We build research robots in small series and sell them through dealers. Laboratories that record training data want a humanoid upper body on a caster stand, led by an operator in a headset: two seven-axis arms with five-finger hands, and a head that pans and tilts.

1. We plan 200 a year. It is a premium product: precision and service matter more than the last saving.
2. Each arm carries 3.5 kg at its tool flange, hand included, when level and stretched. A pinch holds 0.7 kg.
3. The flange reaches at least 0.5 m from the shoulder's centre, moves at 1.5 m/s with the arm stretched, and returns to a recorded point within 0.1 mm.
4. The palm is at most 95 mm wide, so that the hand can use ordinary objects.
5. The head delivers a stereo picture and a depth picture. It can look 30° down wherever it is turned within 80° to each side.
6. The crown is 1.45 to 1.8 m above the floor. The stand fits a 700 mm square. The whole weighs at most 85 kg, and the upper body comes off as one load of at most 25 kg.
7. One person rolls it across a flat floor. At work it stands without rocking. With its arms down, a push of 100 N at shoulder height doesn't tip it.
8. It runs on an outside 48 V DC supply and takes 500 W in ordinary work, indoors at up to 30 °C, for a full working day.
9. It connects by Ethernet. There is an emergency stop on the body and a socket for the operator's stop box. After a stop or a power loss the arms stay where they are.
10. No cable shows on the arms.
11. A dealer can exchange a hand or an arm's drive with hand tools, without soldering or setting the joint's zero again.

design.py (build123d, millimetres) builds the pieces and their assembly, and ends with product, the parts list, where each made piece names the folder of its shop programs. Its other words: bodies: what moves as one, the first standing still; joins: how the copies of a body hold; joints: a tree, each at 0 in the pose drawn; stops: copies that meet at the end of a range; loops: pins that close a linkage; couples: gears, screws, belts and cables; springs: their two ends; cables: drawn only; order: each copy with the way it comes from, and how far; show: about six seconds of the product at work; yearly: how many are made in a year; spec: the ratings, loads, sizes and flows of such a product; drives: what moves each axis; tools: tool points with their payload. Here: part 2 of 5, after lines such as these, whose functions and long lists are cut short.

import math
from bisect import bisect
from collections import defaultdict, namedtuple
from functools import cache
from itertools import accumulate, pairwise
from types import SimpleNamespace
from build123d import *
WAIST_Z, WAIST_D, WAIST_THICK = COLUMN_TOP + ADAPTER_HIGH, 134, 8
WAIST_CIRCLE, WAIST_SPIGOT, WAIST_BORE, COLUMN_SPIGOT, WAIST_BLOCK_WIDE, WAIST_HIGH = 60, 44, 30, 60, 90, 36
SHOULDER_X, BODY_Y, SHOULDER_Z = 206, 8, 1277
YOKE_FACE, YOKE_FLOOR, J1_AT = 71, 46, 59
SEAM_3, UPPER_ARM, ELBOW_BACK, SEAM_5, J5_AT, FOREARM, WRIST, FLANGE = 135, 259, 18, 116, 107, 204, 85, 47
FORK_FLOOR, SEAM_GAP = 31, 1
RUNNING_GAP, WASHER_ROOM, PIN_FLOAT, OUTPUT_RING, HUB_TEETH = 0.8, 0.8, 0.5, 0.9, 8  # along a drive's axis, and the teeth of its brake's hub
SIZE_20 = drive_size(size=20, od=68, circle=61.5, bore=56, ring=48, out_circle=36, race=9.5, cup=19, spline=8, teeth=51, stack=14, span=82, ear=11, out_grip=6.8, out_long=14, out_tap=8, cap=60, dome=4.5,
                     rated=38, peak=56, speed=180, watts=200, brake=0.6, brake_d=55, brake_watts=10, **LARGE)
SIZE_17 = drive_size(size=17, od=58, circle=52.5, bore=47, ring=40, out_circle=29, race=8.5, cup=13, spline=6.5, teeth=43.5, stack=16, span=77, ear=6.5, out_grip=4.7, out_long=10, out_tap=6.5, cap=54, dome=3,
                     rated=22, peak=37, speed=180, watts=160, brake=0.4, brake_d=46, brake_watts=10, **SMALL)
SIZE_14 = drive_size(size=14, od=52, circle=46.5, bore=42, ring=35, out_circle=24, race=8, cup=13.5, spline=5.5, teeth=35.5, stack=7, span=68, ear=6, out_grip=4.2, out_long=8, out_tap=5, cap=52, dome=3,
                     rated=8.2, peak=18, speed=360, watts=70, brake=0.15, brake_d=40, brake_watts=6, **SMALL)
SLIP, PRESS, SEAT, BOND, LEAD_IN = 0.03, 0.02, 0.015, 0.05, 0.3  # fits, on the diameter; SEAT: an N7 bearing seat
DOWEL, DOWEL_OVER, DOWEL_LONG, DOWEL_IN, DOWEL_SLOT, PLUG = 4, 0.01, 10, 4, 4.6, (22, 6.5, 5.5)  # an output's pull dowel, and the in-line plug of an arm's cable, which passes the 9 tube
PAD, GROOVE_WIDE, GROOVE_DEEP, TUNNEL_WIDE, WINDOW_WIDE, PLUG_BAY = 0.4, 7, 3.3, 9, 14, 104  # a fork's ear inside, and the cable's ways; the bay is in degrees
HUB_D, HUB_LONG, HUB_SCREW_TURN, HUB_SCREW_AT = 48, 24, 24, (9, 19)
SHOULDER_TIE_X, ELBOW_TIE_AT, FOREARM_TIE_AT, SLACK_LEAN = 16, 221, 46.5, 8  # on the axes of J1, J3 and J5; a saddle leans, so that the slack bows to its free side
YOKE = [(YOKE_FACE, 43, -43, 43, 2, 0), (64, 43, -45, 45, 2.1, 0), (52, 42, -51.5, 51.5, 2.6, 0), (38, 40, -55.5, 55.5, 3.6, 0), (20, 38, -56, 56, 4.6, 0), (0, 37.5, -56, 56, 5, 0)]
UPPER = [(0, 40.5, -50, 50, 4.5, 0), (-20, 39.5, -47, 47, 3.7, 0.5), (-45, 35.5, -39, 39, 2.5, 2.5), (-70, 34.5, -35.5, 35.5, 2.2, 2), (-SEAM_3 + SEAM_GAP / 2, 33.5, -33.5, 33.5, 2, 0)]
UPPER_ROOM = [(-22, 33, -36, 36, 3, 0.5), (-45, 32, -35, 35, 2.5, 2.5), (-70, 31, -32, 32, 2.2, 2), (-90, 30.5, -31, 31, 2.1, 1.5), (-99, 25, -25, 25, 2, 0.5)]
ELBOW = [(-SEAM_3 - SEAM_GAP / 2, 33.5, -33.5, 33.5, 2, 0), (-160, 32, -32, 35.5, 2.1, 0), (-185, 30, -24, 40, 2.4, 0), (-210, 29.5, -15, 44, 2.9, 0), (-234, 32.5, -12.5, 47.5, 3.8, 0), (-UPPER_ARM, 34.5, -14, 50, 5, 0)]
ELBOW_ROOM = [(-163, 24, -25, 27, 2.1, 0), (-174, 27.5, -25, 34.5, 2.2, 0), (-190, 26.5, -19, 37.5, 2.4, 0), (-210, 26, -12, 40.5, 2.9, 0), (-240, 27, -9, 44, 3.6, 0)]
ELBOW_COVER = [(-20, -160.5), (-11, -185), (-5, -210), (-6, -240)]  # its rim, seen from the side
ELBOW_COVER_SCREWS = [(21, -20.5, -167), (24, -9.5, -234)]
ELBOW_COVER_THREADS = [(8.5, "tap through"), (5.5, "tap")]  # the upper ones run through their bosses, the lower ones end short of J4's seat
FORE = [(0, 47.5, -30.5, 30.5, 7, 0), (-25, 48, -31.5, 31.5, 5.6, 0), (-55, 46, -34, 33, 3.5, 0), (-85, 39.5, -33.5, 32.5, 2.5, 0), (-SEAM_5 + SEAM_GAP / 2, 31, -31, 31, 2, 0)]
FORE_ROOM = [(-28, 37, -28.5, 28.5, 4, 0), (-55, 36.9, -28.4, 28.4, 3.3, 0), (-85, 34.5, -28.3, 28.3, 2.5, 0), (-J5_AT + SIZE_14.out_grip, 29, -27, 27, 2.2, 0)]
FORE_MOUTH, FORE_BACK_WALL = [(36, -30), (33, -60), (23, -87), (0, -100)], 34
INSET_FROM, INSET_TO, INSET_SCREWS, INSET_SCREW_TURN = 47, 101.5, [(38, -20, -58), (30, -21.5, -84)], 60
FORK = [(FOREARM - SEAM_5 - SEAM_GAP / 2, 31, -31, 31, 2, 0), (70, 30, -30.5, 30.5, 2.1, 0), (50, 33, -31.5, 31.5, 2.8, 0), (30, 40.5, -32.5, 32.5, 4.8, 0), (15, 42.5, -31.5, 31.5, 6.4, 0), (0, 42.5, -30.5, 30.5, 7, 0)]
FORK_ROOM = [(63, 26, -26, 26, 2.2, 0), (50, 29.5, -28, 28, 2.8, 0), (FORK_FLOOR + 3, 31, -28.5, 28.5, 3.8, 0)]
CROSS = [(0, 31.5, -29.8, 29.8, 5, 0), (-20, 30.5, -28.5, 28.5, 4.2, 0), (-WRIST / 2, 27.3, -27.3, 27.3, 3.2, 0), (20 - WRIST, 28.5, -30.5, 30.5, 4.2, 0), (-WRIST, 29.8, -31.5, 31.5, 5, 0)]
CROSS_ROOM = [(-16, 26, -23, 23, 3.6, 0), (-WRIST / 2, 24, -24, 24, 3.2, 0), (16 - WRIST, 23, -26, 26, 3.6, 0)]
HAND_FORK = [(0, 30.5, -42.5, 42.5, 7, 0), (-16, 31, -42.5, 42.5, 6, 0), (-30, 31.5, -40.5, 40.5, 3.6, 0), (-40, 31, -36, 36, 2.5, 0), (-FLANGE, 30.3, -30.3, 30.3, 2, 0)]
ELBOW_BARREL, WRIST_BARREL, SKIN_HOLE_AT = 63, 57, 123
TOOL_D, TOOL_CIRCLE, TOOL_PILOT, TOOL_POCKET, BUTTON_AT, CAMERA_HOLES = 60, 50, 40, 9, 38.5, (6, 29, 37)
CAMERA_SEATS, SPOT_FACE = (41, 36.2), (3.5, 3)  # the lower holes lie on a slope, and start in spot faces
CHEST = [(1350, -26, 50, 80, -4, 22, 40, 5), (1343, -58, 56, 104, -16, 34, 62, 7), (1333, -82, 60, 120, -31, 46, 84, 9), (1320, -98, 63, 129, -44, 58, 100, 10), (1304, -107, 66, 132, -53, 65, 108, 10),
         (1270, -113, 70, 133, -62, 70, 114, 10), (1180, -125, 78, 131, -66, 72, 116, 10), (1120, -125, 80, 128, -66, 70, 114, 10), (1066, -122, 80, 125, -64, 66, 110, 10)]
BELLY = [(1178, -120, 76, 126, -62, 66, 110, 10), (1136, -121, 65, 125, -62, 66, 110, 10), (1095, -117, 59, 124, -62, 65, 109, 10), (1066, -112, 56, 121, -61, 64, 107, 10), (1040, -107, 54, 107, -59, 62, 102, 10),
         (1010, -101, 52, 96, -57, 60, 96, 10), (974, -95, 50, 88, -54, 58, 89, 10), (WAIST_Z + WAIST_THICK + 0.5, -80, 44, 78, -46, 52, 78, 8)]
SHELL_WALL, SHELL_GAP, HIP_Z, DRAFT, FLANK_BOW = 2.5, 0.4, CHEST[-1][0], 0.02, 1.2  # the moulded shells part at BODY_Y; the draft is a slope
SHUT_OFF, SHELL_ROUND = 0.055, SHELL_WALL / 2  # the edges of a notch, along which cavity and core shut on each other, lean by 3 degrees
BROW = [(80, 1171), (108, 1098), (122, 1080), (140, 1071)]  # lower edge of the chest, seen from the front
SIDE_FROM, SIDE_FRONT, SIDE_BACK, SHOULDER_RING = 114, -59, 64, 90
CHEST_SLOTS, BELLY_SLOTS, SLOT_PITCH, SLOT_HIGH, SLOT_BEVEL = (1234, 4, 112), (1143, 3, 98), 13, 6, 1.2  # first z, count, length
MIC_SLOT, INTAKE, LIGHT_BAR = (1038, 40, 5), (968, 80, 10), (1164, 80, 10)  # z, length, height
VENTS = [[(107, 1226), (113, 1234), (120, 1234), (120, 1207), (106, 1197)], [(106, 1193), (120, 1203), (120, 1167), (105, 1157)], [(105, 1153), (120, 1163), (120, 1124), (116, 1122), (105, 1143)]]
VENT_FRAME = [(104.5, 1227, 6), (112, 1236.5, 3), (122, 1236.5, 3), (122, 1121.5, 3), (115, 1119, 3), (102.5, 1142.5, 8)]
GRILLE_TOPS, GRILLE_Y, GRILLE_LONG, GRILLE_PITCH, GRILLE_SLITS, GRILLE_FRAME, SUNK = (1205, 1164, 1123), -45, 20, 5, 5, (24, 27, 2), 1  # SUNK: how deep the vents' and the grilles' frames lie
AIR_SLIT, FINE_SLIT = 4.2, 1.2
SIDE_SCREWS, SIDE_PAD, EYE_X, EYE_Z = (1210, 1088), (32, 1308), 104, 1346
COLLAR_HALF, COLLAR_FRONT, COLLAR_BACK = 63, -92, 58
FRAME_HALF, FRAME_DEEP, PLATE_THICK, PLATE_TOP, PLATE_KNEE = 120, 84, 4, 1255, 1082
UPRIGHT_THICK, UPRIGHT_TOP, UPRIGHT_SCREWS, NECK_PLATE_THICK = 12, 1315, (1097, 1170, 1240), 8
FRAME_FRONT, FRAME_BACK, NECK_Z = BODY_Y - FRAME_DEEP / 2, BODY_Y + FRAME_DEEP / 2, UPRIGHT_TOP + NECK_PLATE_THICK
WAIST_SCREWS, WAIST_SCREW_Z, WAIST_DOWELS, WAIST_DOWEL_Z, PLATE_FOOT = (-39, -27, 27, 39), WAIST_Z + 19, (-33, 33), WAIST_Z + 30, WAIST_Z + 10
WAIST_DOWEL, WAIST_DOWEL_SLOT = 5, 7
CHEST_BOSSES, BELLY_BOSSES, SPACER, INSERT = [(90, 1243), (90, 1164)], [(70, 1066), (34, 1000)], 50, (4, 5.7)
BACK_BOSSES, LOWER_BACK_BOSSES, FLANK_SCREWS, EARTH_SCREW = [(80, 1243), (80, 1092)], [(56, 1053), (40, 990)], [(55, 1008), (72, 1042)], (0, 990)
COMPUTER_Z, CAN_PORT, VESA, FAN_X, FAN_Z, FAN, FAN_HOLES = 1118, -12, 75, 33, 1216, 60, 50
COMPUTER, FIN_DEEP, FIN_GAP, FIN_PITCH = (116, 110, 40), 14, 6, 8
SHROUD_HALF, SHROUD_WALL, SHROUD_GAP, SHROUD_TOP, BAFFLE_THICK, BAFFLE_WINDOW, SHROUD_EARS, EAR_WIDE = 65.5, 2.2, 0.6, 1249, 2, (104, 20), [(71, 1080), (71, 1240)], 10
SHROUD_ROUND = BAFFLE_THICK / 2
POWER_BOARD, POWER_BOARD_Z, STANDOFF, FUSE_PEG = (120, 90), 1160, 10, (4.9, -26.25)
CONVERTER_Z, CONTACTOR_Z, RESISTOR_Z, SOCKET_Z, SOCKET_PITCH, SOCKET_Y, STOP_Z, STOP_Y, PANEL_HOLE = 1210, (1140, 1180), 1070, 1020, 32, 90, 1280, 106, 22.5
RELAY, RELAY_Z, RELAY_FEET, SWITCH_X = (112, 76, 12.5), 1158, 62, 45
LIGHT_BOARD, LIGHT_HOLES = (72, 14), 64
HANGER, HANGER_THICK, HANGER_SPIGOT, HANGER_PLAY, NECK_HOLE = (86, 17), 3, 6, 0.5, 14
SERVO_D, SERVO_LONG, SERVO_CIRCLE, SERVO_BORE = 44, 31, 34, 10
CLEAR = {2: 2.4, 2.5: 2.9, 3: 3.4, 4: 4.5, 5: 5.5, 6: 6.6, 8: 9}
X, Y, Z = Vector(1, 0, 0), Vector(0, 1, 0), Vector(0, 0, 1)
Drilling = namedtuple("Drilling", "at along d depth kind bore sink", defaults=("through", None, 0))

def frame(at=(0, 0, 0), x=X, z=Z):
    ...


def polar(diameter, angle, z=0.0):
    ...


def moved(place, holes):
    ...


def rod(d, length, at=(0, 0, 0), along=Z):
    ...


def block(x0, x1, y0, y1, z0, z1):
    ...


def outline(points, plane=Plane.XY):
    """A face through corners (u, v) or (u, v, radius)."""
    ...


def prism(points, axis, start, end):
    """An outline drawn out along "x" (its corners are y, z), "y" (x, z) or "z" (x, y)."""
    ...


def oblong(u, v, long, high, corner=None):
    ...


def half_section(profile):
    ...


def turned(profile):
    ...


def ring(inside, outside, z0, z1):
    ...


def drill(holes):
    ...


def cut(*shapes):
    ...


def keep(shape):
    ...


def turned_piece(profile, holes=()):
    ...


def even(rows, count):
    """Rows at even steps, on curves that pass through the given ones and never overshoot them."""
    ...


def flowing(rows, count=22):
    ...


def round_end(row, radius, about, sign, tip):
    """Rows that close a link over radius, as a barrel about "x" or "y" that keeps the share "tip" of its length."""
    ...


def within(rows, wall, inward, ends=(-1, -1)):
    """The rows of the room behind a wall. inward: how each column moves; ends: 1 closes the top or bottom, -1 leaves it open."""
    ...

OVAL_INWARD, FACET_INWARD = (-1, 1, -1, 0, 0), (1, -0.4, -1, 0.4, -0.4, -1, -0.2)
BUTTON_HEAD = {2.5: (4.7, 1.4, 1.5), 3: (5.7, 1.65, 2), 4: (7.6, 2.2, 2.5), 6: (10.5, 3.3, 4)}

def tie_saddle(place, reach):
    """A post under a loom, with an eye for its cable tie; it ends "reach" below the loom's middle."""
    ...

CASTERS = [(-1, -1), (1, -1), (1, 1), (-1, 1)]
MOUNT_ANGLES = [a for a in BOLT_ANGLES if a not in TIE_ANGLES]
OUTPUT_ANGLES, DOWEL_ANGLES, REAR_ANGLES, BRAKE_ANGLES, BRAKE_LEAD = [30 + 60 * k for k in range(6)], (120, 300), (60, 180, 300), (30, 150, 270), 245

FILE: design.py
def board_holes(j):
    return [Drilling(polar(j.rear_circle, -a, j.board_thick), -Z, 2.2, j.board_thick) for a in REAR_ANGLES]


def make_drive_board(j):
    """Its underside faces the encoder rings."""
    return turned_piece(ring(j.tube_bore + 1, j.board, 0, j.board_thick), board_holes(j))


def barrel_cover_profile(j):
    """Closes a barrel behind the drive and carries the support bearing. Its seat is z = 0."""
    land = j.circle - BUTTON_HEAD[j.screw][0] - 0.6
    return [(j.bearing - 2, 0), (j.od - SLIP, 0, LEAD_IN), (j.od - SLIP, -3), (land, -3), (land, -5, LEAD_IN), (j.bearing - SEAT, -5, LEAD_IN), (j.bearing - SEAT, -1), (j.bearing - 2, -1)]


def barrel_cover_holes(j):
    return [Drilling(polar(j.circle, a, -3), Z, CLEAR[j.screw], 3) for a in REAR_ANGLES]


def make_barrel_cover(j):
    return turned_piece(barrel_cover_profile(j), barrel_cover_holes(j))


def support_pin_profile(j, stock=0.0):
    """Pressed into the idle ear; an inside puller draws it by its bore. It slides in the support bearing, whose inner ring floats, so that the crossed rollers alone locate the fork."""
    journal, shank, flange, tip = j.shaft - SEAT + stock, j.shaft + 2 + SLIP + stock, j.shaft + 8, j.bearing_wide + 2 * PIN_FLOAT
    return [(j.shaft - 5, tip, LEAD_IN), (journal, tip, LEAD_IN), (journal, 0), (shank, 0, LEAD_IN), (shank, 1.7 - j.ear), (flange, 1.7 - j.ear), (flange, 0.2 - j.ear), (j.shaft - 5, 0.2 - j.ear, LEAD_IN)]


def make_support_pin(j):
    return turned_piece(support_pin_profile(j))


def make_ear_cap(j):
    with BuildPart() as cap:
        with BuildSketch(Plane.XZ):
            with BuildLine():
                Polyline((0, j.dome), (0, 0), (j.cap / 2 - 0.4, 0), (j.cap / 2 - 0.4, 1.2))
                TangentArc((0, j.dome), (j.cap / 2 - 0.4, 1.2), tangent=(1, 0))
            make_face()
        revolve(axis=Axis.Z)
    return cap.part


def output_holes(j, high, dowels=DOWEL_ANGLES):
    """In the link on a drive's output, whose face is z = 0 and which is "high" thick."""
    head = {3: 6.2, 4: 7.6}[j.out_screw]
    screws = [Drilling(polar(j.out_circle, a, j.out_grip), -Z, CLEAR[j.out_screw], j.out_grip, bore=(head, high - j.out_grip) if high > j.out_grip else None) for a in OUTPUT_ANGLES]
    return screws + [Drilling(polar(j.out_circle, a, high), -Z, DOWEL, high, "ream through") for a in dowels]


HUB_PROFILE = [(12, 0, 1), (SIZE_17.ring + SLIP, 0), (SIZE_17.ring + SLIP, -1, LEAD_IN), (HUB_D - SLIP, -1, LEAD_IN), (HUB_D - SLIP, HUB_LONG, 0.5), (36, HUB_LONG, 0.5), (36, SIZE_17.out_grip), (12, SIZE_17.out_grip, 1)]
HUB_RADIALS = [(turn, z) for turn in (-HUB_SCREW_TURN, HUB_SCREW_TURN) for z in HUB_SCREW_AT]
HUB_HOLES = output_holes(SIZE_17, SIZE_17.out_grip, DOWEL_ANGLES[:1])
HUB_TAPS = [Drilling(polar(HUB_D, turn, z), -polar(2, turn), 4, 6.4, "tap through") for turn, z in HUB_RADIALS]


def make_twist_hub():
    return turned_piece(HUB_PROFILE, HUB_HOLES + HUB_TAPS)


# ---------------------------------------------------------------- Arm links: investment castings, machined where they fit

# Each drive's place in the link that holds it (x toward the cable's window), and in the link on its output (x along the cable's groove)
J1_OUT = frame((-J1_AT, 0, 0), -Y, X)
J2_CASE, J2_OUT = frame((0, -SIZE_20.span / 2, 0), -Z, -Y), frame((0, -SIZE_20.span / 2, 0), -X, -Y)
J3_CASE = J3_OUT = frame((0, 0, -SEAM_3), Y, -Z)
J4_CASE, J4_OUT = frame((SIZE_17.span / 2, ELBOW_BACK, -UPPER_ARM), Z, X), frame((SIZE_17.span / 2, 0, 0), -Z, X)
J5_CASE, J5_OUT = frame((0, 0, FOREARM - J5_AT)), frame((0, 0, -J5_AT))
J6_CASE, J6_OUT = frame((SIZE_14.span / 2, 0, 0), -Z, X), frame((SIZE_14.span / 2, 0, 0), Z, X)
J7_CASE, J7_OUT = frame((0, -SIZE_14.span / 2, -WRIST), Z, -Y), frame((0, -SIZE_14.span / 2, 0), -Z, -Y)
CORE_PRINT = 12


def socket(j, stock):
    """The stepped bore that takes a drive, open at the output's end."""
    return [(0, CORE_PRINT), (j.od - 2 * stock, CORE_PRINT), (j.od - 2 * stock, stock - j.seat), (j.bore, stock - j.seat)]


def barrel_room(j, stock):
    far, relief = -j.span - CORE_PRINT, [(j.bore, -j.seat - 8), (j.od, -j.seat - 10), (j.od, 10 - j.cover_from), (j.bore, 8 - j.cover_from)]
    return turned([*socket(j, stock), *relief, (j.bore, -j.cover_from - stock), (j.od - 2 * stock, -j.cover_from - stock), (j.od - 2 * stock, far), (0, far)])


def twist_room(j, stock, depth):
    return turned([*socket(j, stock), (j.bore, -depth), (0, -depth)])


def window(j, out):
    """The cable's way from behind the drive board into the link, wide enough for its plugs. A bay between two of the cover's screws gives the board's outer plugs room to be pushed in."""
    way_out = prism([(j.bore / 2 - 3, 1 - j.cover_from), (j.od / 2 + 1, 1 - j.cover_from), (out, 7 - j.cover_from), (out, 19 - j.cover_from), (j.bore / 2 - 3, 12 - j.cover_from)], "y", -WINDOW_WIDE / 2, WINDOW_WIDE / 2)
    bay = Solid.revolve(half_section(ring(j.bore - 4, j.od - 2, 11 - j.cover_from, -j.cover_from - 1)), PLUG_BAY, Axis.Z)
    return way_out.fuse(Rot(0, 0, -PLUG_BAY / 2) * bay)


def mount_taps(j):
    return [Drilling(polar(j.circle, a, -j.seat), -Z, j.screw, 6, "tap") for a in MOUNT_ANGLES]


def barrel_taps(j):
    return mount_taps(j) + [Drilling(polar(j.circle, a, -j.cover_from), Z, j.screw, 6, "tap") for a in REAR_ANGLES]


def ear_pad(j, stock):
    return rod(j.ring + 2, PAD + stock + 1, (0, 0, -stock))


def ear_groove(j, *onward):
    """The cable's way from a drive's tube along the inside of the ear, and on through the fork's floor, where it is wide enough for the in-line plug.
    The groove runs out at the ear's tip, so that the barrel slides in with its cable already plugged"""
    beyond = j.ring / 2 + 2
    groove = block(-j.cap, beyond + 1, -GROOVE_WIDE / 2, GROOVE_WIDE / 2, -2, GROOVE_DEEP)
    return groove.fuse(prism([(beyond, -2), (beyond, GROOVE_DEEP), *onward], "y", -TUNNEL_WIDE / 2, TUNNEL_WIDE / 2)).clean()


def cap_seats(j):
    return [rod(j.cap, 10, (0, 0, j.ear)), rod(j.cap, 10, (0, 0, -j.span - j.ear), -Z)]


def pin_bore(j):
    return Drilling(Vector(0, 0, 1.7 - j.span - j.ear), Z, j.shaft + 2, j.ear - 1.7, bore=(j.shaft + 8.4, 1.7))


def twist_skirt(j, stock):
    """The link on a twisting drive reaches over the reducer, and is piloted on the output ring."""
    return [(0, -j.seat), (j.od + 2, -j.seat), (j.od + 2, -1), (j.ring + SLIP - 2 * stock, -1), (j.ring + SLIP - 2 * stock, -stock), (j.tube_bore + 3, -stock), (j.tube_bore + 3, 16), (0, 16)]


def yoke_body(stock=0.0):
    j = SIZE_20
    with BuildPart() as yoke:
        add(Rot(0, -90, 0) * flowing(YOKE + round_end(YOKE[-1], 36.5, "y", -1, 0.95)))
        cut(prism(oblong(60 - YOKE_FLOOR, 0, 120, j.span + 2 * PAD, 3), "z", -60, 60))
        add(J2_OUT * ear_pad(j, stock))
    return yoke.part


def yoke_room(stock=0.0):
    j, floor = SIZE_20, YOKE_FLOOR
    groove = ear_groove(j, (floor - 4, GROOVE_DEEP), (floor + 5, -6), (floor + 5, -j.span / 2), (floor - 3, -j.span / 2), (floor - 3, -8), (floor - 9, -2))
    skirt = twist_skirt(j, stock)
    skirt[1:3] = [(j.od + 9, -j.seat), (j.od + 9, 5), (j.ring + 7, 5), (j.ring + 7, -1)]
    return (J1_OUT * turned(skirt)).fuse(J2_OUT * groove)


YOKE_HOLES = moved(J1_OUT, output_holes(SIZE_20, J1_AT - YOKE_FLOOR, DOWEL_ANGLES[:1])) + moved(J2_OUT, output_holes(SIZE_20, SIZE_20.ear))


def make_shoulder_yoke():
    with BuildPart() as yoke:
        add(yoke_body())
        cut(yoke_room(), *(J2_OUT * seat for seat in cap_seats(SIZE_20)))
        drill(YOKE_HOLES + moved(J2_OUT, [pin_bore(SIZE_20)]))
    return yoke.part


def upper_arm_body():
    half = (SIZE_20.span - SEAM_GAP) / 2
    with BuildPart() as arm:
        add(flowing(round_end(UPPER[0], UPPER[0][1], "y", 1, 0.5) + UPPER, 26))
        keep(block(-60, 60, -half, half, -200, 60))
    return arm.part


def upper_arm_room(stock=0.0):
    with BuildPart() as room:
        add(flowing(UPPER_ROOM, 12))
        cut(rod(SIZE_20.od + 7, 100, (0, -50, 0), Y))
        add([J2_CASE * barrel_room(SIZE_20, stock), J2_CASE * window(SIZE_20, 44), J3_CASE * twist_room(SIZE_17, stock, 44)])
    return room.part


UPPER_ARM_HOLES = moved(J2_CASE, barrel_taps(SIZE_20)) + moved(J3_CASE, mount_taps(SIZE_17))
SKIN_HOLES = [Drilling(polar(68, a, -SKIN_HOLE_AT), -polar(2, a), 3, 6.5) for a in (135, 225)]


def make_upper_arm():
    with BuildPart() as arm:
        add(upper_arm_body())
        cut(upper_arm_room())
        drill(UPPER_ARM_HOLES + SKIN_HOLES)
    return arm.part


@cache
def elbow_skin():
    return flowing(ELBOW + round_end(ELBOW[-1], 32, "x", -1, 0.9), 26)


def elbow_cover_zone(gap=0.0):
    (y0, z0), *middle, (y1, z1) = [(y - gap, z) for y, z in ELBOW_COVER]
    return prism([(-60, z0 - gap), (y0, z0 - gap), *middle, (y1, z1 + gap), (-60, z1 + gap)], "x", -50, 50)


def elbow_body():
    half = (SIZE_17.span - SEAM_GAP) / 2
    with BuildPart() as link:
        add(elbow_skin())
        add(rod(ELBOW_BARREL, 2 * half, (-half, ELBOW_BACK, -UPPER_ARM), X))
        cut(elbow_cover_zone())
    return link.part


def elbow_hollow():
    with BuildPart() as room:
        add(flowing(ELBOW_ROOM, 12))
        cut(rod(ELBOW_BARREL + 1, 100, (-50, ELBOW_BACK, -UPPER_ARM), X))
        cut(*(rod(9, 24, (side * x, -34, z), Y) for x, y, z in ELBOW_COVER_SCREWS[:1] for side in (1, -1)))
        cut(*(block(side * (x - 5), side * 40, -30, 6, z + 5, z - 12) for x, y, z in ELBOW_COVER_SCREWS[1:] for side in (1, -1)))
    return room.part


def elbow_room(stock=0.0):
    bore = [(0, -CORE_PRINT), (HUB_D - 2 * stock, -CORE_PRINT), (HUB_D - 2 * stock, HUB_LONG - stock), (36, HUB_LONG - stock), (36, HUB_LONG + 8), (0, HUB_LONG + 8)]
    with BuildPart() as room:
        add(elbow_hollow())
        add([J4_CASE * barrel_room(SIZE_17, stock), J4_CASE * window(SIZE_17, 38), J3_OUT * turned(bore)])
    return room.part


def cover_rim(z):
    (y0, z0), (y1, z1) = next((a, b) for a, b in zip(ELBOW_COVER, ELBOW_COVER[1:]) if a[1] >= z >= b[1])
    return y0 + (y1 - y0) * (z - z0) / (z1 - z0)


HUB_SCREWS = moved(J3_OUT, [Drilling(polar(72, turn, z), -polar(2, turn), CLEAR[4], 12.2, sink=13.1) for turn, z in HUB_RADIALS])
COVER_SEATS = [Drilling(Vector(side * x, y, z), Y, CLEAR[2.5], 8, bore=(5.2, 12)) for x, y, z in ELBOW_COVER_SCREWS for side in (1, -1)]
COVER_TAPS = [Drilling(Vector(side * x, cover_rim(z) - 0.6, z), Y, 2.5, depth, kind) for (x, _, z), (depth, kind) in zip(ELBOW_COVER_SCREWS, ELBOW_COVER_THREADS) for side in (1, -1)]
ELBOW_HOLES = moved(J4_CASE, barrel_taps(SIZE_17))


def make_elbow_link():
    with BuildPart() as link:
        add(elbow_body())
        cut(elbow_room())
        drill(ELBOW_HOLES + HUB_SCREWS + COVER_TAPS)
    return link.part


ELBOW_PLUG = Pos(15, -9.5, -200) * Rot(0, 0, 20) * Rot(16, 0, 0) * frame(x=Z, z=Y)
ELBOW_TIE = Pos(0, 0, -ELBOW_TIE_AT) * Rot(SLACK_LEAN, 0, 0) * frame(x=-Z, z=Y)


def make_elbow_cover():
    """Inside, a saddle holds J3's loom on that joint's axis, and a pad beside it carries the in-line plug between J3 and J4."""
    with BuildPart() as cover:
        add(elbow_skin())
        keep(elbow_cover_zone(0.15))
        cut(elbow_hollow())
        add([ELBOW_PLUG * prism(oblong(0, 0, *PLUG[:2], 1), "z", -4, 0), tie_saddle(ELBOW_TIE, 11.5)])
        drill(COVER_SEATS)
    return cover.part


def forearm_body(stock=0.0):
    j = SIZE_17
    rim = [(x, 0, z) for x, z in FORE_MOUTH] + [(-x, 0, z) for x, z in FORE_MOUTH[-2::-1]]
    with BuildPart() as arm:
        add(flowing(round_end(FORE[0], 29.5, "x", 1, 0.96) + FORE, 26))
        cut(prism(oblong(0, 50 - FORE_BACK_WALL, j.span + 2 * PAD, 100, 3), "y", -60, 60))
        extrude(Face(Wire([Edge.make_spline(rim), Edge.make_line(rim[-1], rim[0])])), 60, dir=-Y, mode=Mode.SUBTRACT)
        add(J4_OUT * ear_pad(j, stock))
    return arm.part


def forearm_room(stock=0.0):
    with BuildPart() as room:
        add(flowing(FORE_ROOM, 12))
        add([J5_OUT * turned(twist_skirt(SIZE_14, stock)), J4_OUT * ear_groove(SIZE_17, (40, GROOVE_DEEP), (54, -4), (30, -4), (28, -2))])
    return room.part


FOREARM_HOLES = moved(J4_OUT, output_holes(SIZE_17, SIZE_17.ear)) + moved(J5_OUT, output_holes(SIZE_14, SIZE_14.out_grip, DOWEL_ANGLES[:1]))


def inset_screws(side):
    """Two screws in the outer rim hold the black inset."""
    return [Drilling(Vector(side * x, y, z), polar(2, 90 + side * INSET_SCREW_TURN), 2.4, 8, bore=(4.6, 6)) for x, y, z in INSET_SCREWS]


def make_forearm(side):
    with BuildPart() as arm:
        add(forearm_body())
        cut(forearm_room(), *(J4_OUT * seat for seat in cap_seats(SIZE_17)))
        drill(FOREARM_HOLES + moved(J4_OUT, [pin_bore(SIZE_17)]) + inset_screws(side))
    return arm.part


INSET_BOSS = 11
FOREARM_PLUG = frame((INSET_SCREWS[0][0] - INSET_BOSS, -12, INSET_SCREWS[0][2]), -Z, -X)
FOREARM_TIE = Pos(0, 0, -FOREARM_TIE_AT) * Rot(0, 0, -50) * Rot(SLACK_LEAN, 0, 0) * frame(x=-Z, z=Y)  # its saddle stands in the corner, beside the perforations


def make_forearm_inset():
    """A perforated panel that closes the forearm's mouth, over J5's output screws; one of its bosses carries the in-line plug between J4 and J5, and a saddle holds J5's loom on that joint's axis."""
    lining = lambda wall: flowing([(z, half - wall, front + wall, back - wall, full, 0) for z, half, front, back, full, _ in FORE_ROOM], 12)
    grid = [(6 * i + 3 * (k % 2), -INSET_FROM - 5 - 5.5 * k) for k in range(9) for i in range(-5, 6)]
    with BuildPart() as inset:
        add(lining(0.2))
        cut(lining(2).cut(*(block(side * (x - INSET_BOSS), side * 40, -40, -8, z + 5, z - 5) for x, _, z in INSET_SCREWS for side in (1, -1))))
        keep(block(-50, 50, -40, -8, -INSET_FROM, -INSET_TO))
        drill([Drilling(Vector(x, -40, z), Y, 2.4, 30) for x, z in grid if abs(x) < 21 - max(0, -z - 72) / 2] + [h._replace(d=1.8, depth=14, bore=None) for side in (1, -1) for h in inset_screws(side)])
        add(tie_saddle(FOREARM_TIE, 40) & lining(1))
    return inset.part

def wrist_fork_body(stock=0.0):
    j = SIZE_14
    with BuildPart() as fork:
        add(flowing(FORK + round_end(FORK[-1], 29.5, "x", -1, 0.97), 26))
        cut(prism(oblong(0, FORK_FLOOR - 50, j.span + 2 * PAD, 100, 2), "y", -60, 60))
        add(J6_OUT * ear_pad(j, stock))
    return fork.part


def wrist_fork_room(stock=0.0):
    j, floor = SIZE_14, FORK_FLOOR
    groove = ear_groove(j, (floor - 5, GROOVE_DEEP), (floor + 3, 1), (floor + 9, -8), (floor + 6, -16), (floor - 2, -9), (floor - 8, -2))
    with BuildPart() as room:
        add(flowing(FORK_ROOM, 8))
        add([J5_CASE * twist_room(j, stock, j.seat + 16), J6_OUT * groove])
    return room.part


FORK_PLUG = frame((-26.5, 0, FORK_ROOM[-1][0]), -Y)  # the in-line plug between J5 and J6 lies on the floor, beside J5's board
WRIST_FORK_HOLES = moved(J5_CASE, mount_taps(SIZE_14)) + moved(J6_OUT, output_holes(SIZE_14, SIZE_14.ear))


def make_wrist_fork():
    with BuildPart() as fork:
        add(wrist_fork_body())
        cut(wrist_fork_room(), *(J6_OUT * seat for seat in cap_seats(SIZE_14)))
        drill(WRIST_FORK_HOLES + moved(J6_OUT, [pin_bore(SIZE_14)]))
    return fork.part


def cross_barrels(d, half):
    return [rod(d, 2 * half, (-half, 0, 0), X), rod(d, 2 * half, (0, -half, -WRIST), Y)]


def wrist_cross_body():
    with BuildPart() as cross:
        add(flowing(round_end(CROSS[0], 29.8, "x", 1, 0.9) + CROSS + round_end(CROSS[-1], 29.8, "y", -1, 0.9), 32))
        add(cross_barrels(WRIST_BARREL, (SIZE_14.span - SEAM_GAP) / 2))
    return cross.part


def wrist_cross_room(stock=0.0):
    with BuildPart() as room:
        add(flowing(CROSS_ROOM, 8))
        cut(*cross_barrels(WRIST_BARREL + 1, 50))
        add([place * way_in for place in (J6_CASE, J7_CASE) for way_in in (barrel_room(SIZE_14, stock), window(SIZE_14, 35))])
    return room.part


WRIST_CROSS_HOLES = moved(J6_CASE, barrel_taps(SIZE_14)) + moved(J7_CASE, barrel_taps(SIZE_14))


def make_wrist_cross():
    with BuildPart() as cross:
        add(wrist_cross_body())
        cut(wrist_cross_room())
        drill(WRIST_CROSS_HOLES)
    return cross.part


def hand_fork_body(stock=0.0):
    j = SIZE_14
    with BuildPart() as fork:
        add(flowing(round_end(HAND_FORK[0], 29.5, "y", 1, 0.97) + HAND_FORK))
        cut(prism(oblong(0, 50 - FORK_FLOOR, j.span + 2 * PAD, 100, 2), "x", -60, 60))
        add(J7_OUT * ear_pad(j, stock))
        if stock:
            add(rod(TOOL_D - 1, stock + 1, (0, 0, -FLANGE - stock)))
    return fork.part


def hand_fork_room(stock=0.0):
    floor = FORK_FLOOR
    groove = ear_groove(SIZE_14, (floor - 3, GROOVE_DEEP), (floor + 3, -2), (floor + 6, -12), (FLANGE - 7, -15), (FLANGE - 7, -24), (floor - 1, -24), (floor - 1, -8), (floor - 7, -2))
    behind_button = block(10, 18, -4.5, 4.5, -BUTTON_AT + 3.6, -BUTTON_AT - 3)
    return rod(TOOL_PILOT - 2 * stock, TOOL_POCKET + CORE_PRINT, (0, 0, TOOL_POCKET - FLANGE - stock), -Z).fuse(J7_OUT * groove, behind_button)


TOOL_ANGLES = range(30, 360, 60)
TOOL_TAPS = [Drilling(polar(TOOL_CIRCLE, a, -FLANGE), Z, 3, 6, "tap") for a in TOOL_ANGLES]  # the hand's own flange: six M3 on a 50 circle round a 40 H7 pilot
TOOL_DOWEL = Drilling(polar(TOOL_CIRCLE, 180, -FLANGE), Z, 3, 4.5, "ream")  # clocks the hand
TOOL_PLUG = frame((0, PLUG[2] / 2, TOOL_POCKET - FLANGE - PLUG[0] / 2), -Z, -Y)  # the tool socket stands on the pocket's floor
HAND_FORK_HOLES = moved(J7_OUT, output_holes(SIZE_14, SIZE_14.ear)) + TOOL_TAPS + [TOOL_DOWEL]
BUTTON_HOLE = Drilling(Vector(30, 0, -BUTTON_AT), -X, 6, 12, "ream through", bore=(10.5, 3))
CAMERA_TAPS = [Drilling(Vector(x, side * y, -z), -Y * side, 2, 4, "tap", bore) for side in (1, -1) for x in (CAMERA_HOLES[0], -CAMERA_HOLES[0])
               for y, z, bore in zip(CAMERA_SEATS, CAMERA_HOLES[1:], (None, SPOT_FACE))]  # for a wrist camera


def make_hand_fork():
    with BuildPart() as fork:
        add(hand_fork_body())
        cut(hand_fork_room(), *(J7_OUT * seat for seat in cap_seats(SIZE_14)))
        drill(HAND_FORK_HOLES + moved(J7_OUT, [pin_bore(SIZE_14)]) + CAMERA_TAPS + [BUTTON_HOLE])
    return fork.part


def make_wrist_button():
    return turned_piece([(0, -3), (6 - BOND, -3), (6 - BOND, 0), (10, 0), (10, 3.5, 0.5), (6.5, 3.5), (6.5, 2.5), (5.5, 2.5), (5.5, 4.5, 0.5), (0, 4.5)])


# ---------------------------------------------------------------- Torso frame; most of these pieces are drawn where they stand

PLATE_FRONT, PLATE_BACK, UPRIGHT_IN = FRAME_FRONT - PLATE_THICK, FRAME_BACK + PLATE_THICK, FRAME_HALF - UPRIGHT_THICK
BOSS_Y = PLATE_FRONT - SPACER
J1_CASE = frame((SHOULDER_X - J1_AT, 0, SHOULDER_Z), -Z, X)
both = lambda places: [(side * x, z) for x, z in places for side in (1, -1)]
square = lambda x, z, wide, high: [(x + a * wide / 2, z + b * high / 2) for a, b in CASTERS]

WAIST_BLOCK = oblong(0, BODY_Y, WAIST_BLOCK_WIDE, FRAME_DEEP, 3)
WAIST_BOLTS = [Drilling(polar(WAIST_CIRCLE, 60 * k, WAIST_THICK + 2), -Z, CLEAR[6], WAIST_THICK + 2, bore=(11, WAIST_HIGH - WAIST_THICK - 2)) for k in range(6)]
WAIST_NOTCHES = [Drilling(polar(WAIST_D - 2, 15 + 30 * k, WAIST_THICK), -Z, 8, WAIST_THICK) for k in range(12) if k % 3 != 1]
WAIST_SIDE_HOLES = [Drilling(Vector(x, side * FRAME_DEEP / 2, z - WAIST_Z), -Y * side, *size) for side in (1, -1)
                    for row, z, size in ((WAIST_SCREWS, WAIST_SCREW_Z, (6, 14, "tap")), (WAIST_DOWELS, WAIST_DOWEL_Z, (WAIST_DOWEL, 8, "ream"))) for x in row]


def make_waist_plate():
    """The black disc under the torso, with the block that each frame plate is held to by four M6 and two dowels."""
    with BuildPart() as plate:
        add(rod(WAIST_D, WAIST_THICK))
        add(prism(WAIST_BLOCK, "z", WAIST_THICK, WAIST_HIGH))
        cut(rod(WAIST_SPIGOT, WAIST_HIGH))
        drill(WAIST_BOLTS + WAIST_NOTCHES + moved(Pos(0, BODY_Y, 0), WAIST_SIDE_HOLES))
    return plate.part


UPRIGHT_FOOT = PLATE_KNEE - 2
UPRIGHT_WINDOWS = [(0, 1152, FRAME_DEEP - 30, 96, 9)]
UPRIGHT_FACE_HOLES = [*(h._replace(depth=h.at.X - UPRIGHT_IN, kind="tap through") for h in moved(J1_CASE, mount_taps(SIZE_20))),
                      *(Drilling(Vector(FRAME_HALF, 0, z), -X, 3, UPRIGHT_THICK, "tap through") for z in (*SIDE_SCREWS, RELAY_Z - RELAY_FEET, RELAY_Z + RELAY_FEET))]
UPRIGHT_EDGE_TAPS = [*(Drilling(Vector(FRAME_HALF - UPRIGHT_THICK / 2, side * FRAME_DEEP / 2, z), -Y * side, 4, 9, "tap") for side in (1, -1) for z in UPRIGHT_SCREWS),
                     *(Drilling(Vector(FRAME_HALF - UPRIGHT_THICK / 2, side * 35, UPRIGHT_TOP), -Z, 4, 9, "tap") for side in (1, -1))]


def make_upright():
    """It carries J1; y = 0 is the shoulder's axis."""
    j = SIZE_20
    with BuildPart() as upright:
        add(block(UPRIGHT_IN, FRAME_HALF, -FRAME_DEEP / 2, FRAME_DEEP / 2, UPRIGHT_FOOT, UPRIGHT_TOP))
        cut(J1_CASE * twist_room(j, 0, j.span), *(prism(oblong(*size), "x", 0, 200) for size in UPRIGHT_WINDOWS))
        drill(UPRIGHT_FACE_HOLES + UPRIGHT_EDGE_TAPS)
    return upright.part


PLATE_OUTLINE = [(-46, PLATE_FOOT, 4), (46, PLATE_FOOT, 4), (72, 1030, 20), (FRAME_HALF - 12, PLATE_KNEE - 8, 10), (FRAME_HALF, PLATE_KNEE + 6, 6), (FRAME_HALF, PLATE_TOP, 4),
                 (-FRAME_HALF, PLATE_TOP, 4), (-FRAME_HALF, PLATE_KNEE + 6, 6), (12 - FRAME_HALF, PLATE_KNEE - 8, 10), (-72, 1030, 20)]
FRAME_SCREWS = both([(FRAME_HALF - UPRIGHT_THICK / 2, z) for z in UPRIGHT_SCREWS])
FOOT_BOLTS, FOOT_DOWELS = [(x, WAIST_SCREW_Z) for x in WAIST_SCREWS], [(x, WAIST_DOWEL_Z) for x in WAIST_DOWELS]
FAN_SCREWS = [(side * FAN_X + k * FAN_HOLES / 2, FAN_Z + k * FAN_HOLES / 2) for side in (1, -1) for k in (1, -1)]
BOARD_SCREWS = square(0, POWER_BOARD_Z, POWER_BOARD[0] - 10, POWER_BOARD[1] - 10)
CONVERTER_SCREWS, CONTACTOR_SCREWS, RESISTOR_SCREWS = both([(42, CONVERTER_Z + 12)]), both([(30, z) for z in CONTACTOR_Z]), both([(38, RESISTOR_Z)])
FRONT_WINDOWS = [oblong(0, COMPUTER_Z, 56, 90, 10), oblong(0, 1034, 84, 44, 10), *(oblong(s * FAN_X, FAN_Z, 52, 52, 25) for s in (1, -1)), *(oblong(s * 76, 1118, 46, 62, 10) for s in (1, -1)), *(oblong(s * 86, 1202, 30, 56, 10) for s in (1, -1))]
BACK_WINDOWS = [oblong(0, 1025, 84, 56, 6), oblong(0, 1100, 110, 22, 10), *(oblong(s * 85, 1168, 36, 122, 10) for s in (1, -1))]


def plate_holes(y, places, d, kind="through"):
    return [Drilling(Vector(x, y, z), Y, d, PLATE_THICK, kind) for x, z in places]


FRONT_PLATE_HOLES = plate_holes(PLATE_FRONT, FRAME_SCREWS + square(0, COMPUTER_Z, VESA, VESA), CLEAR[4]) + plate_holes(PLATE_FRONT, both(CHEST_BOSSES + BELLY_BOSSES), 3.4) + plate_holes(PLATE_FRONT, FOOT_BOLTS, CLEAR[6])
FRONT_PLATE_DRILLED = plate_holes(PLATE_FRONT, FAN_SCREWS, 4, "tap through") + plate_holes(PLATE_FRONT, both(SHROUD_EARS), 3, "tap through")
DRIVER_HOLES = plate_holes(FRAME_BACK, both([CHEST_BOSSES[0], BELLY_BOSSES[0]]) + square(0, COMPUTER_Z, VESA, VESA), 8)  # to the front shells' and the computer's screws
BACK_PLATE_HOLES = plate_holes(FRAME_BACK, FRAME_SCREWS, CLEAR[4]) + plate_holes(FRAME_BACK, both(FLANK_SCREWS), 3.4) + plate_holes(FRAME_BACK, FOOT_BOLTS, CLEAR[6]) + DRIVER_HOLES
BACK_PLATE_DRILLED = plate_holes(FRAME_BACK, both(BACK_BOSSES + LOWER_BACK_BOSSES) + BOARD_SCREWS + CONVERTER_SCREWS + CONTACTOR_SCREWS + RESISTOR_SCREWS + [EARTH_SCREW], 3, "tap through")


def foot_seats(y):
    """A frame plate takes one dowel in a round hole and the other in a level slot."""
    x, z = FOOT_DOWELS[1]
    return plate_holes(y, FOOT_DOWELS[:1], WAIST_DOWEL, "ream through"), Pos(x, y, z) * Plane.XZ.location * SlotOverall(WAIST_DOWEL_SLOT, WAIST_DOWEL, mode=Mode.PRIVATE).face()


def frame_plate(y, windows, holes):
    round_seat, slot = foot_seats(y)
    with BuildPart() as plate:
        add(prism(PLATE_OUTLINE, "y", y, y + PLATE_THICK))
        cut(*(prism(corners, "y", y - 1, y + 5) for corners in windows))
        drill(holes + round_seat)
        extrude(slot, PLATE_THICK, dir=Y, mode=Mode.SUBTRACT)
    return plate.part


def make_front_plate():
    return frame_plate(PLATE_FRONT, FRONT_WINDOWS, FRONT_PLATE_HOLES + FRONT_PLATE_DRILLED)


def make_back_plate():
    return frame_plate(FRAME_BACK, BACK_WINDOWS, BACK_PLATE_HOLES + BACK_PLATE_DRILLED)


SERVO_FEET = [polar(SERVO_CIRCLE, 45 + 90 * k) for k in range(4)]
NECK_PLATE_OUTLINE = oblong(0, BODY_Y, 2 * FRAME_HALF - 1, FRAME_DEEP, 6)
NECK_PLATE_WINDOWS = [oblong(s * 74, BODY_Y, 36, 56, 10) for s in (1, -1)] + [oblong(0, BODY_Y + 29, 26, 10, 4.9), oblong(0, BODY_Y, NECK_HOLE, NECK_HOLE, 6)]
NECK_PLATE_SCREWS = [Drilling(Vector(a * (FRAME_HALF - UPRIGHT_THICK / 2), BODY_Y + b * 35, NECK_Z), -Z, CLEAR[4], NECK_PLATE_THICK) for a, b in CASTERS]
PAN_SCREWS = [Drilling(p + Vector(0, BODY_Y, UPRIGHT_TOP), Z, CLEAR[3], NECK_PLATE_THICK) for p in SERVO_FEET]
COLLAR_SCREWS = [Drilling(Vector(s * 38, BODY_Y, UPRIGHT_TOP), Z, 3.4, NECK_PLATE_THICK) for s in (1, -1)]
EYE_TAPS = [Drilling(Vector(s * EYE_X, BODY_Y, NECK_Z), -Z, 6, NECK_PLATE_THICK, "tap through") for s in (1, -1)]


def make_neck_plate():
    with BuildPart() as plate:
        add(prism(NECK_PLATE_OUTLINE, "z", UPRIGHT_TOP, NECK_Z))
        cut(*(prism(corners, "z", UPRIGHT_TOP - 1, NECK_Z + 1) for corners in NECK_PLATE_WINDOWS))
        drill(NECK_PLATE_SCREWS + PAN_SCREWS + COLLAR_SCREWS + EYE_TAPS)
    return plate.part


SHOULDER_TIE = Pos(SHOULDER_TIE_X, 0, SHOULDER_Z) * Rot(0, SLACK_LEAN, 0) * frame(z=-Z)
HANGER_SCREWS = [h._replace(at=h.at - Z * HANGER_THICK, depth=HANGER_THICK) for h in COLLAR_SCREWS]
upright_place = lambda side: Pos(0, BODY_Y, 0) * Rot(0, 0, 90 - 90 * side)


def make_cable_hanger():
    """Its two saddles hold the arms' looms on J1's axis. The collar's screws hold it under the neck plate, and the head's cables rise through its spigot."""
    under, spigot, top = UPRIGHT_TOP - HANGER_THICK, NECK_HOLE - HANGER_PLAY, UPRIGHT_TOP + HANGER_SPIGOT
    with BuildPart() as hanger:
        add(prism(oblong(0, BODY_Y, *HANGER, 4), "z", under, UPRIGHT_TOP))
        add(Pos(0, BODY_Y, 0) * turned([(0, under), (spigot, under), (spigot, top, 0.5), (0, top)]))
        add([tie_saddle(upright_place(side) * SHOULDER_TIE, UPRIGHT_TOP - HANGER_THICK / 2 - SHOULDER_Z) for side in (1, -1)])
        drill([*HANGER_SCREWS, Drilling(Vector(0, BODY_Y, under), Z, SERVO_BORE, top - under, sink=SERVO_BORE + 2)])
    return hanger.part


def make_lifting_eye():
    high = EYE_Z - NECK_Z
    with BuildPart() as eye:
        revolve(half_section([(0, -8), (6, -8, 0.6), (6, 0), (11, 0), (11, high - 6, 1), (0, high - 6)]), Axis.Z)
        add(Solid.make_torus(6.3, 2, Plane((0, 0, high - 0.6), z_dir=X)))
    return eye.part


# ---------------------------------------------------------------- Electrics; each stands on z = 0


def make_computer():
    wide, high, deep = COMPUTER
    with BuildPart() as case:
        add(prism(oblong(0, 0, wide, high, 8), "z", 0, deep))
        cut(*(block(x - FIN_GAP / 2, x + FIN_GAP / 2, -high, high, deep - FIN_DEEP, deep) for x in range(-48, 49, FIN_PITCH)), *(block(x - 7, x + 7, -56, -49, 10, 22) for x in (-36, -12, 12, 36)))
        drill([Drilling(Vector(x, y, 0), Z, 4, 7, "blind") for x, y in square(0, 0, VESA, VESA)])  # VESA 75
    return case.part


def make_fan():
    """Frame and impeller as one piece"""
    with BuildPart() as fan:
        add(prism(oblong(0, 0, FAN, FAN, 4), "z", 0, 15))
        cut(rod(FAN - 3, 15))
        add([rod(24, 14), *(Rot(0, 0, 90 * k) * block(0, FAN / 2 - 1, -1.2, 1.2, 0, 2) for k in range(4))])
        add([Rot(0, 0, 360 / 7 * k) * Pos(0, 0, 8.5) * Rot(35, 0, 0) * block(8, 26.5, -6.5, 6.5, -0.5, 0.5) for k in range(7)])
        drill([Drilling(Vector(x, y, 15), -Z, 4.4, 15) for x, y in square(0, 0, FAN_HOLES, FAN_HOLES)])
    return fan.part


def footed_box(long, wide, high, screws):
    with BuildPart() as unit:
        add([prism(oblong(0, 0, long, wide, 3), "z", 0, high), prism(oblong(0, 0, 2 * screws + 9, 14, 3), "z", 0, 3)])
        drill([Drilling(Vector(side * screws, 0, 3), -Z, CLEAR[3], 3) for side in (1, -1)])
    return unit.part


def make_converter():
    return footed_box(74, 44, 28, CONVERTER_SCREWS[0][0])


def make_contactor():
    return footed_box(48, 34, 42, CONTACTOR_SCREWS[0][0])


def make_safety_relay():
    return footed_box(*RELAY, RELAY_FEET)


def make_braking_resistor():
    return footed_box(66, 22, 16, RESISTOR_SCREWS[0][0])


def hexagon_spacer(long):
    with BuildPart() as spacer:
        with BuildSketch():
            RegularPolygon(2.75, 6, major_radius=False)
        extrude(amount=long)
        add(rod(3, 4, along=-Z))
        drill([Drilling(Z * long, -Z, 3, 6, "blind")])
    return spacer.part


def make_standoff():
    return hexagon_spacer(STANDOFF)


def make_shell_spacer():
    return hexagon_spacer(SPACER)


def make_shroud_spacer():
    return hexagon_spacer(COMPUTER[2])


def make_earth_lug():
    with BuildPart() as lug:
        add([rod(6.5, 0.8), block(-11, 0, -2, 2, 0, 0.8), rod(4, 6, (-5, 0, 2), -X)])
        drill([Drilling(Z * 0.8, -Z, 3.2, 0.8)])
    return lug.part


def make_threaded_insert():
    return turned_piece([(3, 0), (INSERT[0], 0), (INSERT[0] - 0.1, -INSERT[1]), (3, -INSERT[1])])


POWER_BOARD_HOLES = [Drilling(Vector(x, y, 1.6), -Z, 3.2, 1.6) for x, y in square(0, 0, POWER_BOARD[0] - 10, POWER_BOARD[1] - 10)]
LIGHT_BOARD_HOLES = [Drilling(Vector(side * LIGHT_HOLES / 2, 0, 1.6), -Z, 2.4, 1.6) for side in (1, -1)]


def bare_board(size, holes):
    with BuildPart() as board:
        with BuildSketch():
            Rectangle(*size)
        extrude(amount=1.6)
        drill(holes)
    return board.part


def make_power_board():
    return bare_board(POWER_BOARD, [*POWER_BOARD_HOLES, Drilling(Vector(*FUSE_PEG, 1.6), -Z, 2.4, 1.6)])


def make_light_board():
    return bare_board(LIGHT_BOARD, LIGHT_BOARD_HOLES)


def make_panel_socket(pins):
    with BuildPart() as socket_:
        revolve(half_section([(0, -20), (17, -20), (17, -12), (22, -12), (22, 0), (26, 0), (26, 2.5, 0.5), (19, 2.5), (19, 6), (16, 6), (16, -4), (0, -4)]), Axis.Z)
        add([rod(8 / pins + 0.4, 7, polar(9, 360 / pins * k, -4)) for k in range(pins)] + [block(6.5, 8.5, -1, 1, -4, 5)])
    return socket_.part


def make_stop_button():
    """Head and contact block as one piece"""
    return turned_piece([(0, -30), (20, -30), (20, -12), (22, -12), (22, 0), (28, 0), (28, 5), (16, 5), (16, 10), (32, 10), (32, 17, 3), (0, 17)])


def make_panel_switch(knob):
    """The reset button, or with a knob the main switch; head and contact block as one piece"""
    with BuildPart() as switch:
        revolve(half_section([(0, -30), (20, -30), (20, -12), (22, -12), (22, 0), (28, 0), (28, 6, 1), (21, 6), (21, 5), (0, 5)]), Axis.Z)
        if knob:
            add(prism(oblong(0, 0, 6, 20, 2), "z", 5, 16))
    return switch.part


def make_panel_nut():
    with BuildPart() as nut:
        with BuildSketch():
            RegularPolygon(13, 6, major_radius=False)
            Circle(11, mode=Mode.SUBTRACT)
        extrude(amount=4)
    return nut.part


# ---------------------------------------------------------------- Torso shells


def faceted(z, front, panel, half, flank_front, flank_back, back, corner):
    """An eight-sided section with blended corners; its flanks bow a little, for draft."""
    side = [(panel, front), (half - FLANK_BOW, flank_front), (half - FLANK_BOW, flank_back), (panel, back)]
    corners = [Vector(x, y, z) for x, y in side] + [Vector(-x, y, z) for x, y in side[::-1]]
    middles = [(a + b) / 2 + X * {1: 2, 5: -2}.get(k, 0) * FLANK_BOW for k, (a, b) in enumerate(zip(corners, corners[1:] + corners[:1]))]
    blends = [(b + (a - b).normalized() * corner, b, b + (c - b).normalized() * corner) for a, b, c in zip(middles[-1:] + middles, corners, middles)]
    return Wire([edge for blend, middle, onward in zip(blends, middles, blends[1:] + blends[:1]) for edge in (Edge.make_bezier(*blend), Edge.make_bezier(blend[2], middle, onward[0]))])


def roof(ridge, far):
    """What lies between a level and a ridge along the parting."""
    eaves = ridge + math.copysign(200 * DRAFT, far - ridge)
    return prism([(BODY_Y - 200, eaves), (BODY_Y, ridge), (BODY_Y + 200, eaves), (BODY_Y + 200, far), (BODY_Y - 200, far)], "x", -200, 200)


def drafted_notch(half, front, back, corners):
    """The plan of an opening that reaches across the parting, and is widest there."""
    narrow = lambda y: half - SHUT_OFF * abs(y - BODY_Y)
    return mirrored([(narrow(front), front, corners[0]), (half, BODY_Y), (narrow(back), back, corners[1])])


@cache
def chest_skin(wall=0.0):
    rows = within(CHEST, wall, FACET_INWARD, (1, -1)) if wall else CHEST
    return Solid.make_loft([faceted(*row) for row in even(rows, 24)]) & roof(rows[0][0] - 0.1, 900)


@cache
def belly_skin(wall=0.0):
    rows = within(BELLY, wall, FACET_INWARD, (-1, 1)) if wall else BELLY
    return Solid.make_loft([faceted(*row) for row in even(rows, 18)]) & roof(rows[-1][0] + 0.1, 1400)


def mirrored(points):
    return [*points, *((-p[0], *p[1:]) for p in points[::-1])]


def brow_zone(grow=0.0, taper=0.0):
    """What lies under the chest's lower edge. taper: how it narrows toward the back."""
    def section(y):
        more = grow - taper * (y - CHEST[6][1])
        edge = [(x + 0.7 * more, z + more, r) for (x, z), r in zip(BROW[:-1], (14, 30, 10))]
        return outline(mirrored([*edge, (BROW[-1][0], BROW[-1][1] + more), (BROW[-1][0], 900)]), Plane.XZ).translate(Y * y)
    if not taper:
        return Solid.extrude(section(-160), Y * (SIDE_FRONT + 163))
    return Solid.make_loft([section(y).outer_wire() for y in (-160, SIDE_FRONT + 3)], ruled=True)


def side_zone(side, grow=0.0):
    inner = lambda y: (side * (SIDE_FROM - grow + SHUT_OFF * abs(y - BODY_Y)), y)
    return prism([(side * 200, SIDE_FRONT - grow), inner(SIDE_FRONT - grow), inner(BODY_Y), inner(SIDE_BACK + grow), (side * 200, SIDE_BACK + grow)], "z", 1000, 1400)


def collar_zone(grow=0.0):
    return prism(drafted_notch(COLLAR_HALF + grow, COLLAR_FRONT - grow, COLLAR_BACK + grow, (42, 36)), "z", NECK_Z - 6, 1400)


def eye_holes():
    return [rod(17.5, 40, (side * EYE_X, BODY_Y, NECK_Z)) for side in (1, -1)]


def slots(rows, first, count, long):
    """Each is bevelled round its mouth."""
    def bevelled(z):
        (z0, y0), (z1, y1) = next((a[:2], b[:2]) for a, b in pairwise(even(rows, 60)) if a[0] >= z >= b[0])
        front = y0 + (y1 - y0) * (z - z0) / (z1 - z0)
        mouth = lambda y, grow: outline(oblong(0, z, long + 2 * grow, SLOT_HIGH + 2 * grow), Plane.XZ).translate(Y * y).outer_wire()
        return Solid.make_loft([mouth(front + 8, -0.2), mouth(front + SLOT_BEVEL / 2, 0), mouth(front - SLOT_BEVEL / 2, 1.5 * SLOT_BEVEL), mouth(front - 8, 1.5 * SLOT_BEVEL + 0.2)], ruled=True)
    return [bevelled(first - k * SLOT_PITCH) for k in range(count)]


def post(d, at, along, long):
    """Widens from d with the draft."""
    return Solid.make_cone(d / 2, d / 2 + DRAFT * long, long, Plane(at, z_dir=along))


def front_bosses(places, skin):
    """Each takes a threaded insert, and stands on the frame by a spacer."""
    return [(post(7.4, (x, BOSS_Y, z), -Y, 40) - Solid.make_cone(INSERT[0] / 2, INSERT[0] / 2 - 0.3, 30, Plane((x, BOSS_Y, z), z_dir=-Y))) & skin for x, z in both(places)]


def back_screws(places):
    return [Drilling(Vector(x, PLATE_BACK + 3, z), -Y, CLEAR[3], 3, bore=(6.4, 80)) for x, z in both(places)]


def screw_wells(places, wall=0.0):
    """Sunk from a back shell's outside to the frame."""
    return [post(6.4 + 2 * wall, (x, PLATE_BACK + (0 if wall else 3), z), Y, 80) for x, z in both(places)]


def make_chest_shell():
    """Its lower edge turns in toward the belly."""
    with BuildPart() as shell:
        add(chest_skin())
        keep(block(-160, 160, -160, BODY_Y - SHELL_GAP / 2, 1000, 1400))
        cut(chest_skin(SHELL_WALL) - brow_zone(SHELL_WALL, 2 * DRAFT), brow_zone(0, DRAFT), belly_skin(-SHELL_GAP) & brow_zone(2 * SHELL_WALL))
        cut(side_zone(1, SHELL_GAP), side_zone(-1, SHELL_GAP), collar_zone(SHELL_GAP), *eye_holes())
        add(slots(CHEST, *CHEST_SLOTS), mode=Mode.SUBTRACT)
        cut(*(prism([(side * x, z, r) for x, z, r in VENT_FRAME], "y", -160, SIDE_FRONT - 4) - chest_skin(SUNK) for side in (1, -1)))
        add([prism([(side * x, z, 1.5) for x, z in pane], "y", -160, SIDE_FRONT - 4) for pane in VENTS for side in (1, -1)], mode=Mode.SUBTRACT)
        add(front_bosses(CHEST_BOSSES, chest_skin(1)))
    return shell.part


def liner(skin, x0, x1, z0, z1, slits, wide, *clear_of):
    """A black grille that is bonded behind a shell's openings."""
    with BuildPart() as grille:
        add(skin(SHELL_WALL + 0.1) & block(x0, x1, -160, SIDE_FRONT - 3, z0, z1))
        cut(skin(SHELL_WALL + 1.7), *clear_of)
        if slits:
            add([block(x - wide / 2, x + wide / 2, -160, -60, z0 + 3.5, z1 - 3.5) for x in slits], mode=Mode.SUBTRACT)
    return grille.part


def slot_grille(skin, first, count, long):
    return liner(skin, -long / 2 - 3, long / 2 + 3, first - (count - 1) * SLOT_PITCH - 8, first + 8, range(-45, 46, 6), AIR_SLIT)


def make_chest_grille():
    return slot_grille(chest_skin, *CHEST_SLOTS)


def make_belly_grille():
    return slot_grille(belly_skin, *BELLY_SLOTS)


def make_microphone_grille():
    z, long, _ = MIC_SLOT
    return liner(belly_skin, -long / 2 - 3, long / 2 + 3, z - 7, z + 7, range(-15, 16, 6), FINE_SLIT)


def make_vent_insert(side):
    """A blind black pane: the air comes in through the slots in front, and leaves by the sides and the back."""
    return liner(chest_skin, side * 101, side * 123, VENTS[2][3][1] - 3, VENTS[0][1][1] + 4, (), 0, brow_zone(SHELL_WALL + 0.5))


BAFFLE_Y = PLATE_FRONT - COMPUTER[2]
SHROUD_HOLES = [Drilling(Vector(x, BAFFLE_Y - BAFFLE_THICK, z), Y, CLEAR[3], BAFFLE_THICK) for x, z in both(SHROUD_EARS)]
FAN_LEAD, LIGHT_LEAD = Vector(SHROUD_HALF, PLATE_FRONT - 8, FAN_Z - 6), Vector(-SHROUD_HALF, -110, LIGHT_BAR[0] - 8)

def shroud_wall(low, high, to, floor=0.0):
    """Round a rectangle, from the baffle's back to y = to; it thins toward its rim, and its root is rounded."""
    thin = abs(to - BAFFLE_Y) * DRAFT / 2
    rim = lambda y, inset: outline(oblong(0, (low + high) / 2, 2 * (SHROUD_HALF - inset), high - low - 2 * inset, 4 - inset), Plane.XZ).translate(Y * y).outer_wire()
    room = Solid.make_loft([rim(BAFFLE_Y - floor, SHROUD_WALL), rim(to, SHROUD_WALL - thin)], ruled=True)
    root = room.edges().filter_by_position(Axis.Y, BAFFLE_Y - floor - 0.1, BAFFLE_Y - floor + 0.1)
    return Solid.make_loft([rim(BAFFLE_Y, 0), rim(to, thin)], ruled=True) - room.fillet(SHROUD_ROUND, root)


def make_fan_shroud():
    """Its rim follows the shells round their slots, so the fans draw outside air: down in front of the baffle, in at its window, up through the computer's fins and into the hood."""
    (wide, high), lining, seam = BAFFLE_WINDOW, SHELL_WALL + SHROUD_GAP, BROW[0][1] + 2 * SHELL_WALL
    floor, hood = COMPUTER_Z - COMPUTER[1] / 2 - SHROUD_ROUND - SHROUD_WALL, COMPUTER_Z + COMPUTER[1] / 2 + SHELL_GAP
    beyond_seam = lambda z: prism([(-170, seam + 6), (-50, seam - 4), (-50, z), (-170, z)], "x", -80, 80)
    over_fins = lambda z, widens: prism(mirrored([(wide / 2, BAFFLE_Y), (wide / 2 + widens, 0)]), "z", z - 1, z + SHROUD_WALL + SHROUD_ROUND + 0.5)
    notch = lambda at, to, x0, x1: prism([(at.Y, at.Z - 2), (at.Y, at.Z + 2), (at.Y + to, at.Z + 3), (at.Y + to, at.Z - 3)], "x", x0, x1)  # a lead is laid into it
    with BuildPart() as shroud:
        add(shroud_wall(floor, SHROUD_TOP, CHEST[6][1], BAFFLE_THICK))
        cut(beyond_seam(1260) - chest_skin(lining), beyond_seam(1040) - belly_skin(lining))
        add([shroud_wall(hood, SHROUD_TOP, PLATE_FRONT - SHELL_GAP) - over_fins(hood, 2), shroud_wall(floor, SHROUD_TOP, BAFFLE_Y + FIN_DEEP + 2) & over_fins(floor, -2)])
        add([prism(oblong(x - math.copysign(1, x), z, EAR_WIDE + 2, EAR_WIDE, 1), "y", BAFFLE_Y - BAFFLE_THICK, BAFFLE_Y) for x, z in both(SHROUD_EARS)])
        fillet([edge for edge in shroud.edges().filter_by(Axis.Z) if abs(abs(edge.center().X) - SHROUD_HALF) < 0.1 and EAR_WIDE - 2 < edge.length < EAR_WIDE + 1], SHROUD_ROUND)  # the ears' roots
        cut(prism(oblong(0, floor + 4 + high / 2, wide, high, 3), "y", BAFFLE_Y - BAFFLE_THICK, BAFFLE_Y), notch(FAN_LEAD - Y * 2, 12, -80, 80), notch(LIGHT_LEAD + Y * 2, -20, -80, -50))
        drill(SHROUD_HOLES)
    return shroud.part


BUTTON_HOLES = [Drilling(Vector(x, STOP_Y, STOP_Z), -Y, PANEL_HOLE, SHELL_WALL) for x in (0, SWITCH_X, -SWITCH_X)]  # stop, reset, main switch


def button_recesses(wall=0.0):
    return [post((32 if h.at.X else 37) + 2 * wall, h.at - Y * wall, Y, 30) for h in BUTTON_HOLES]
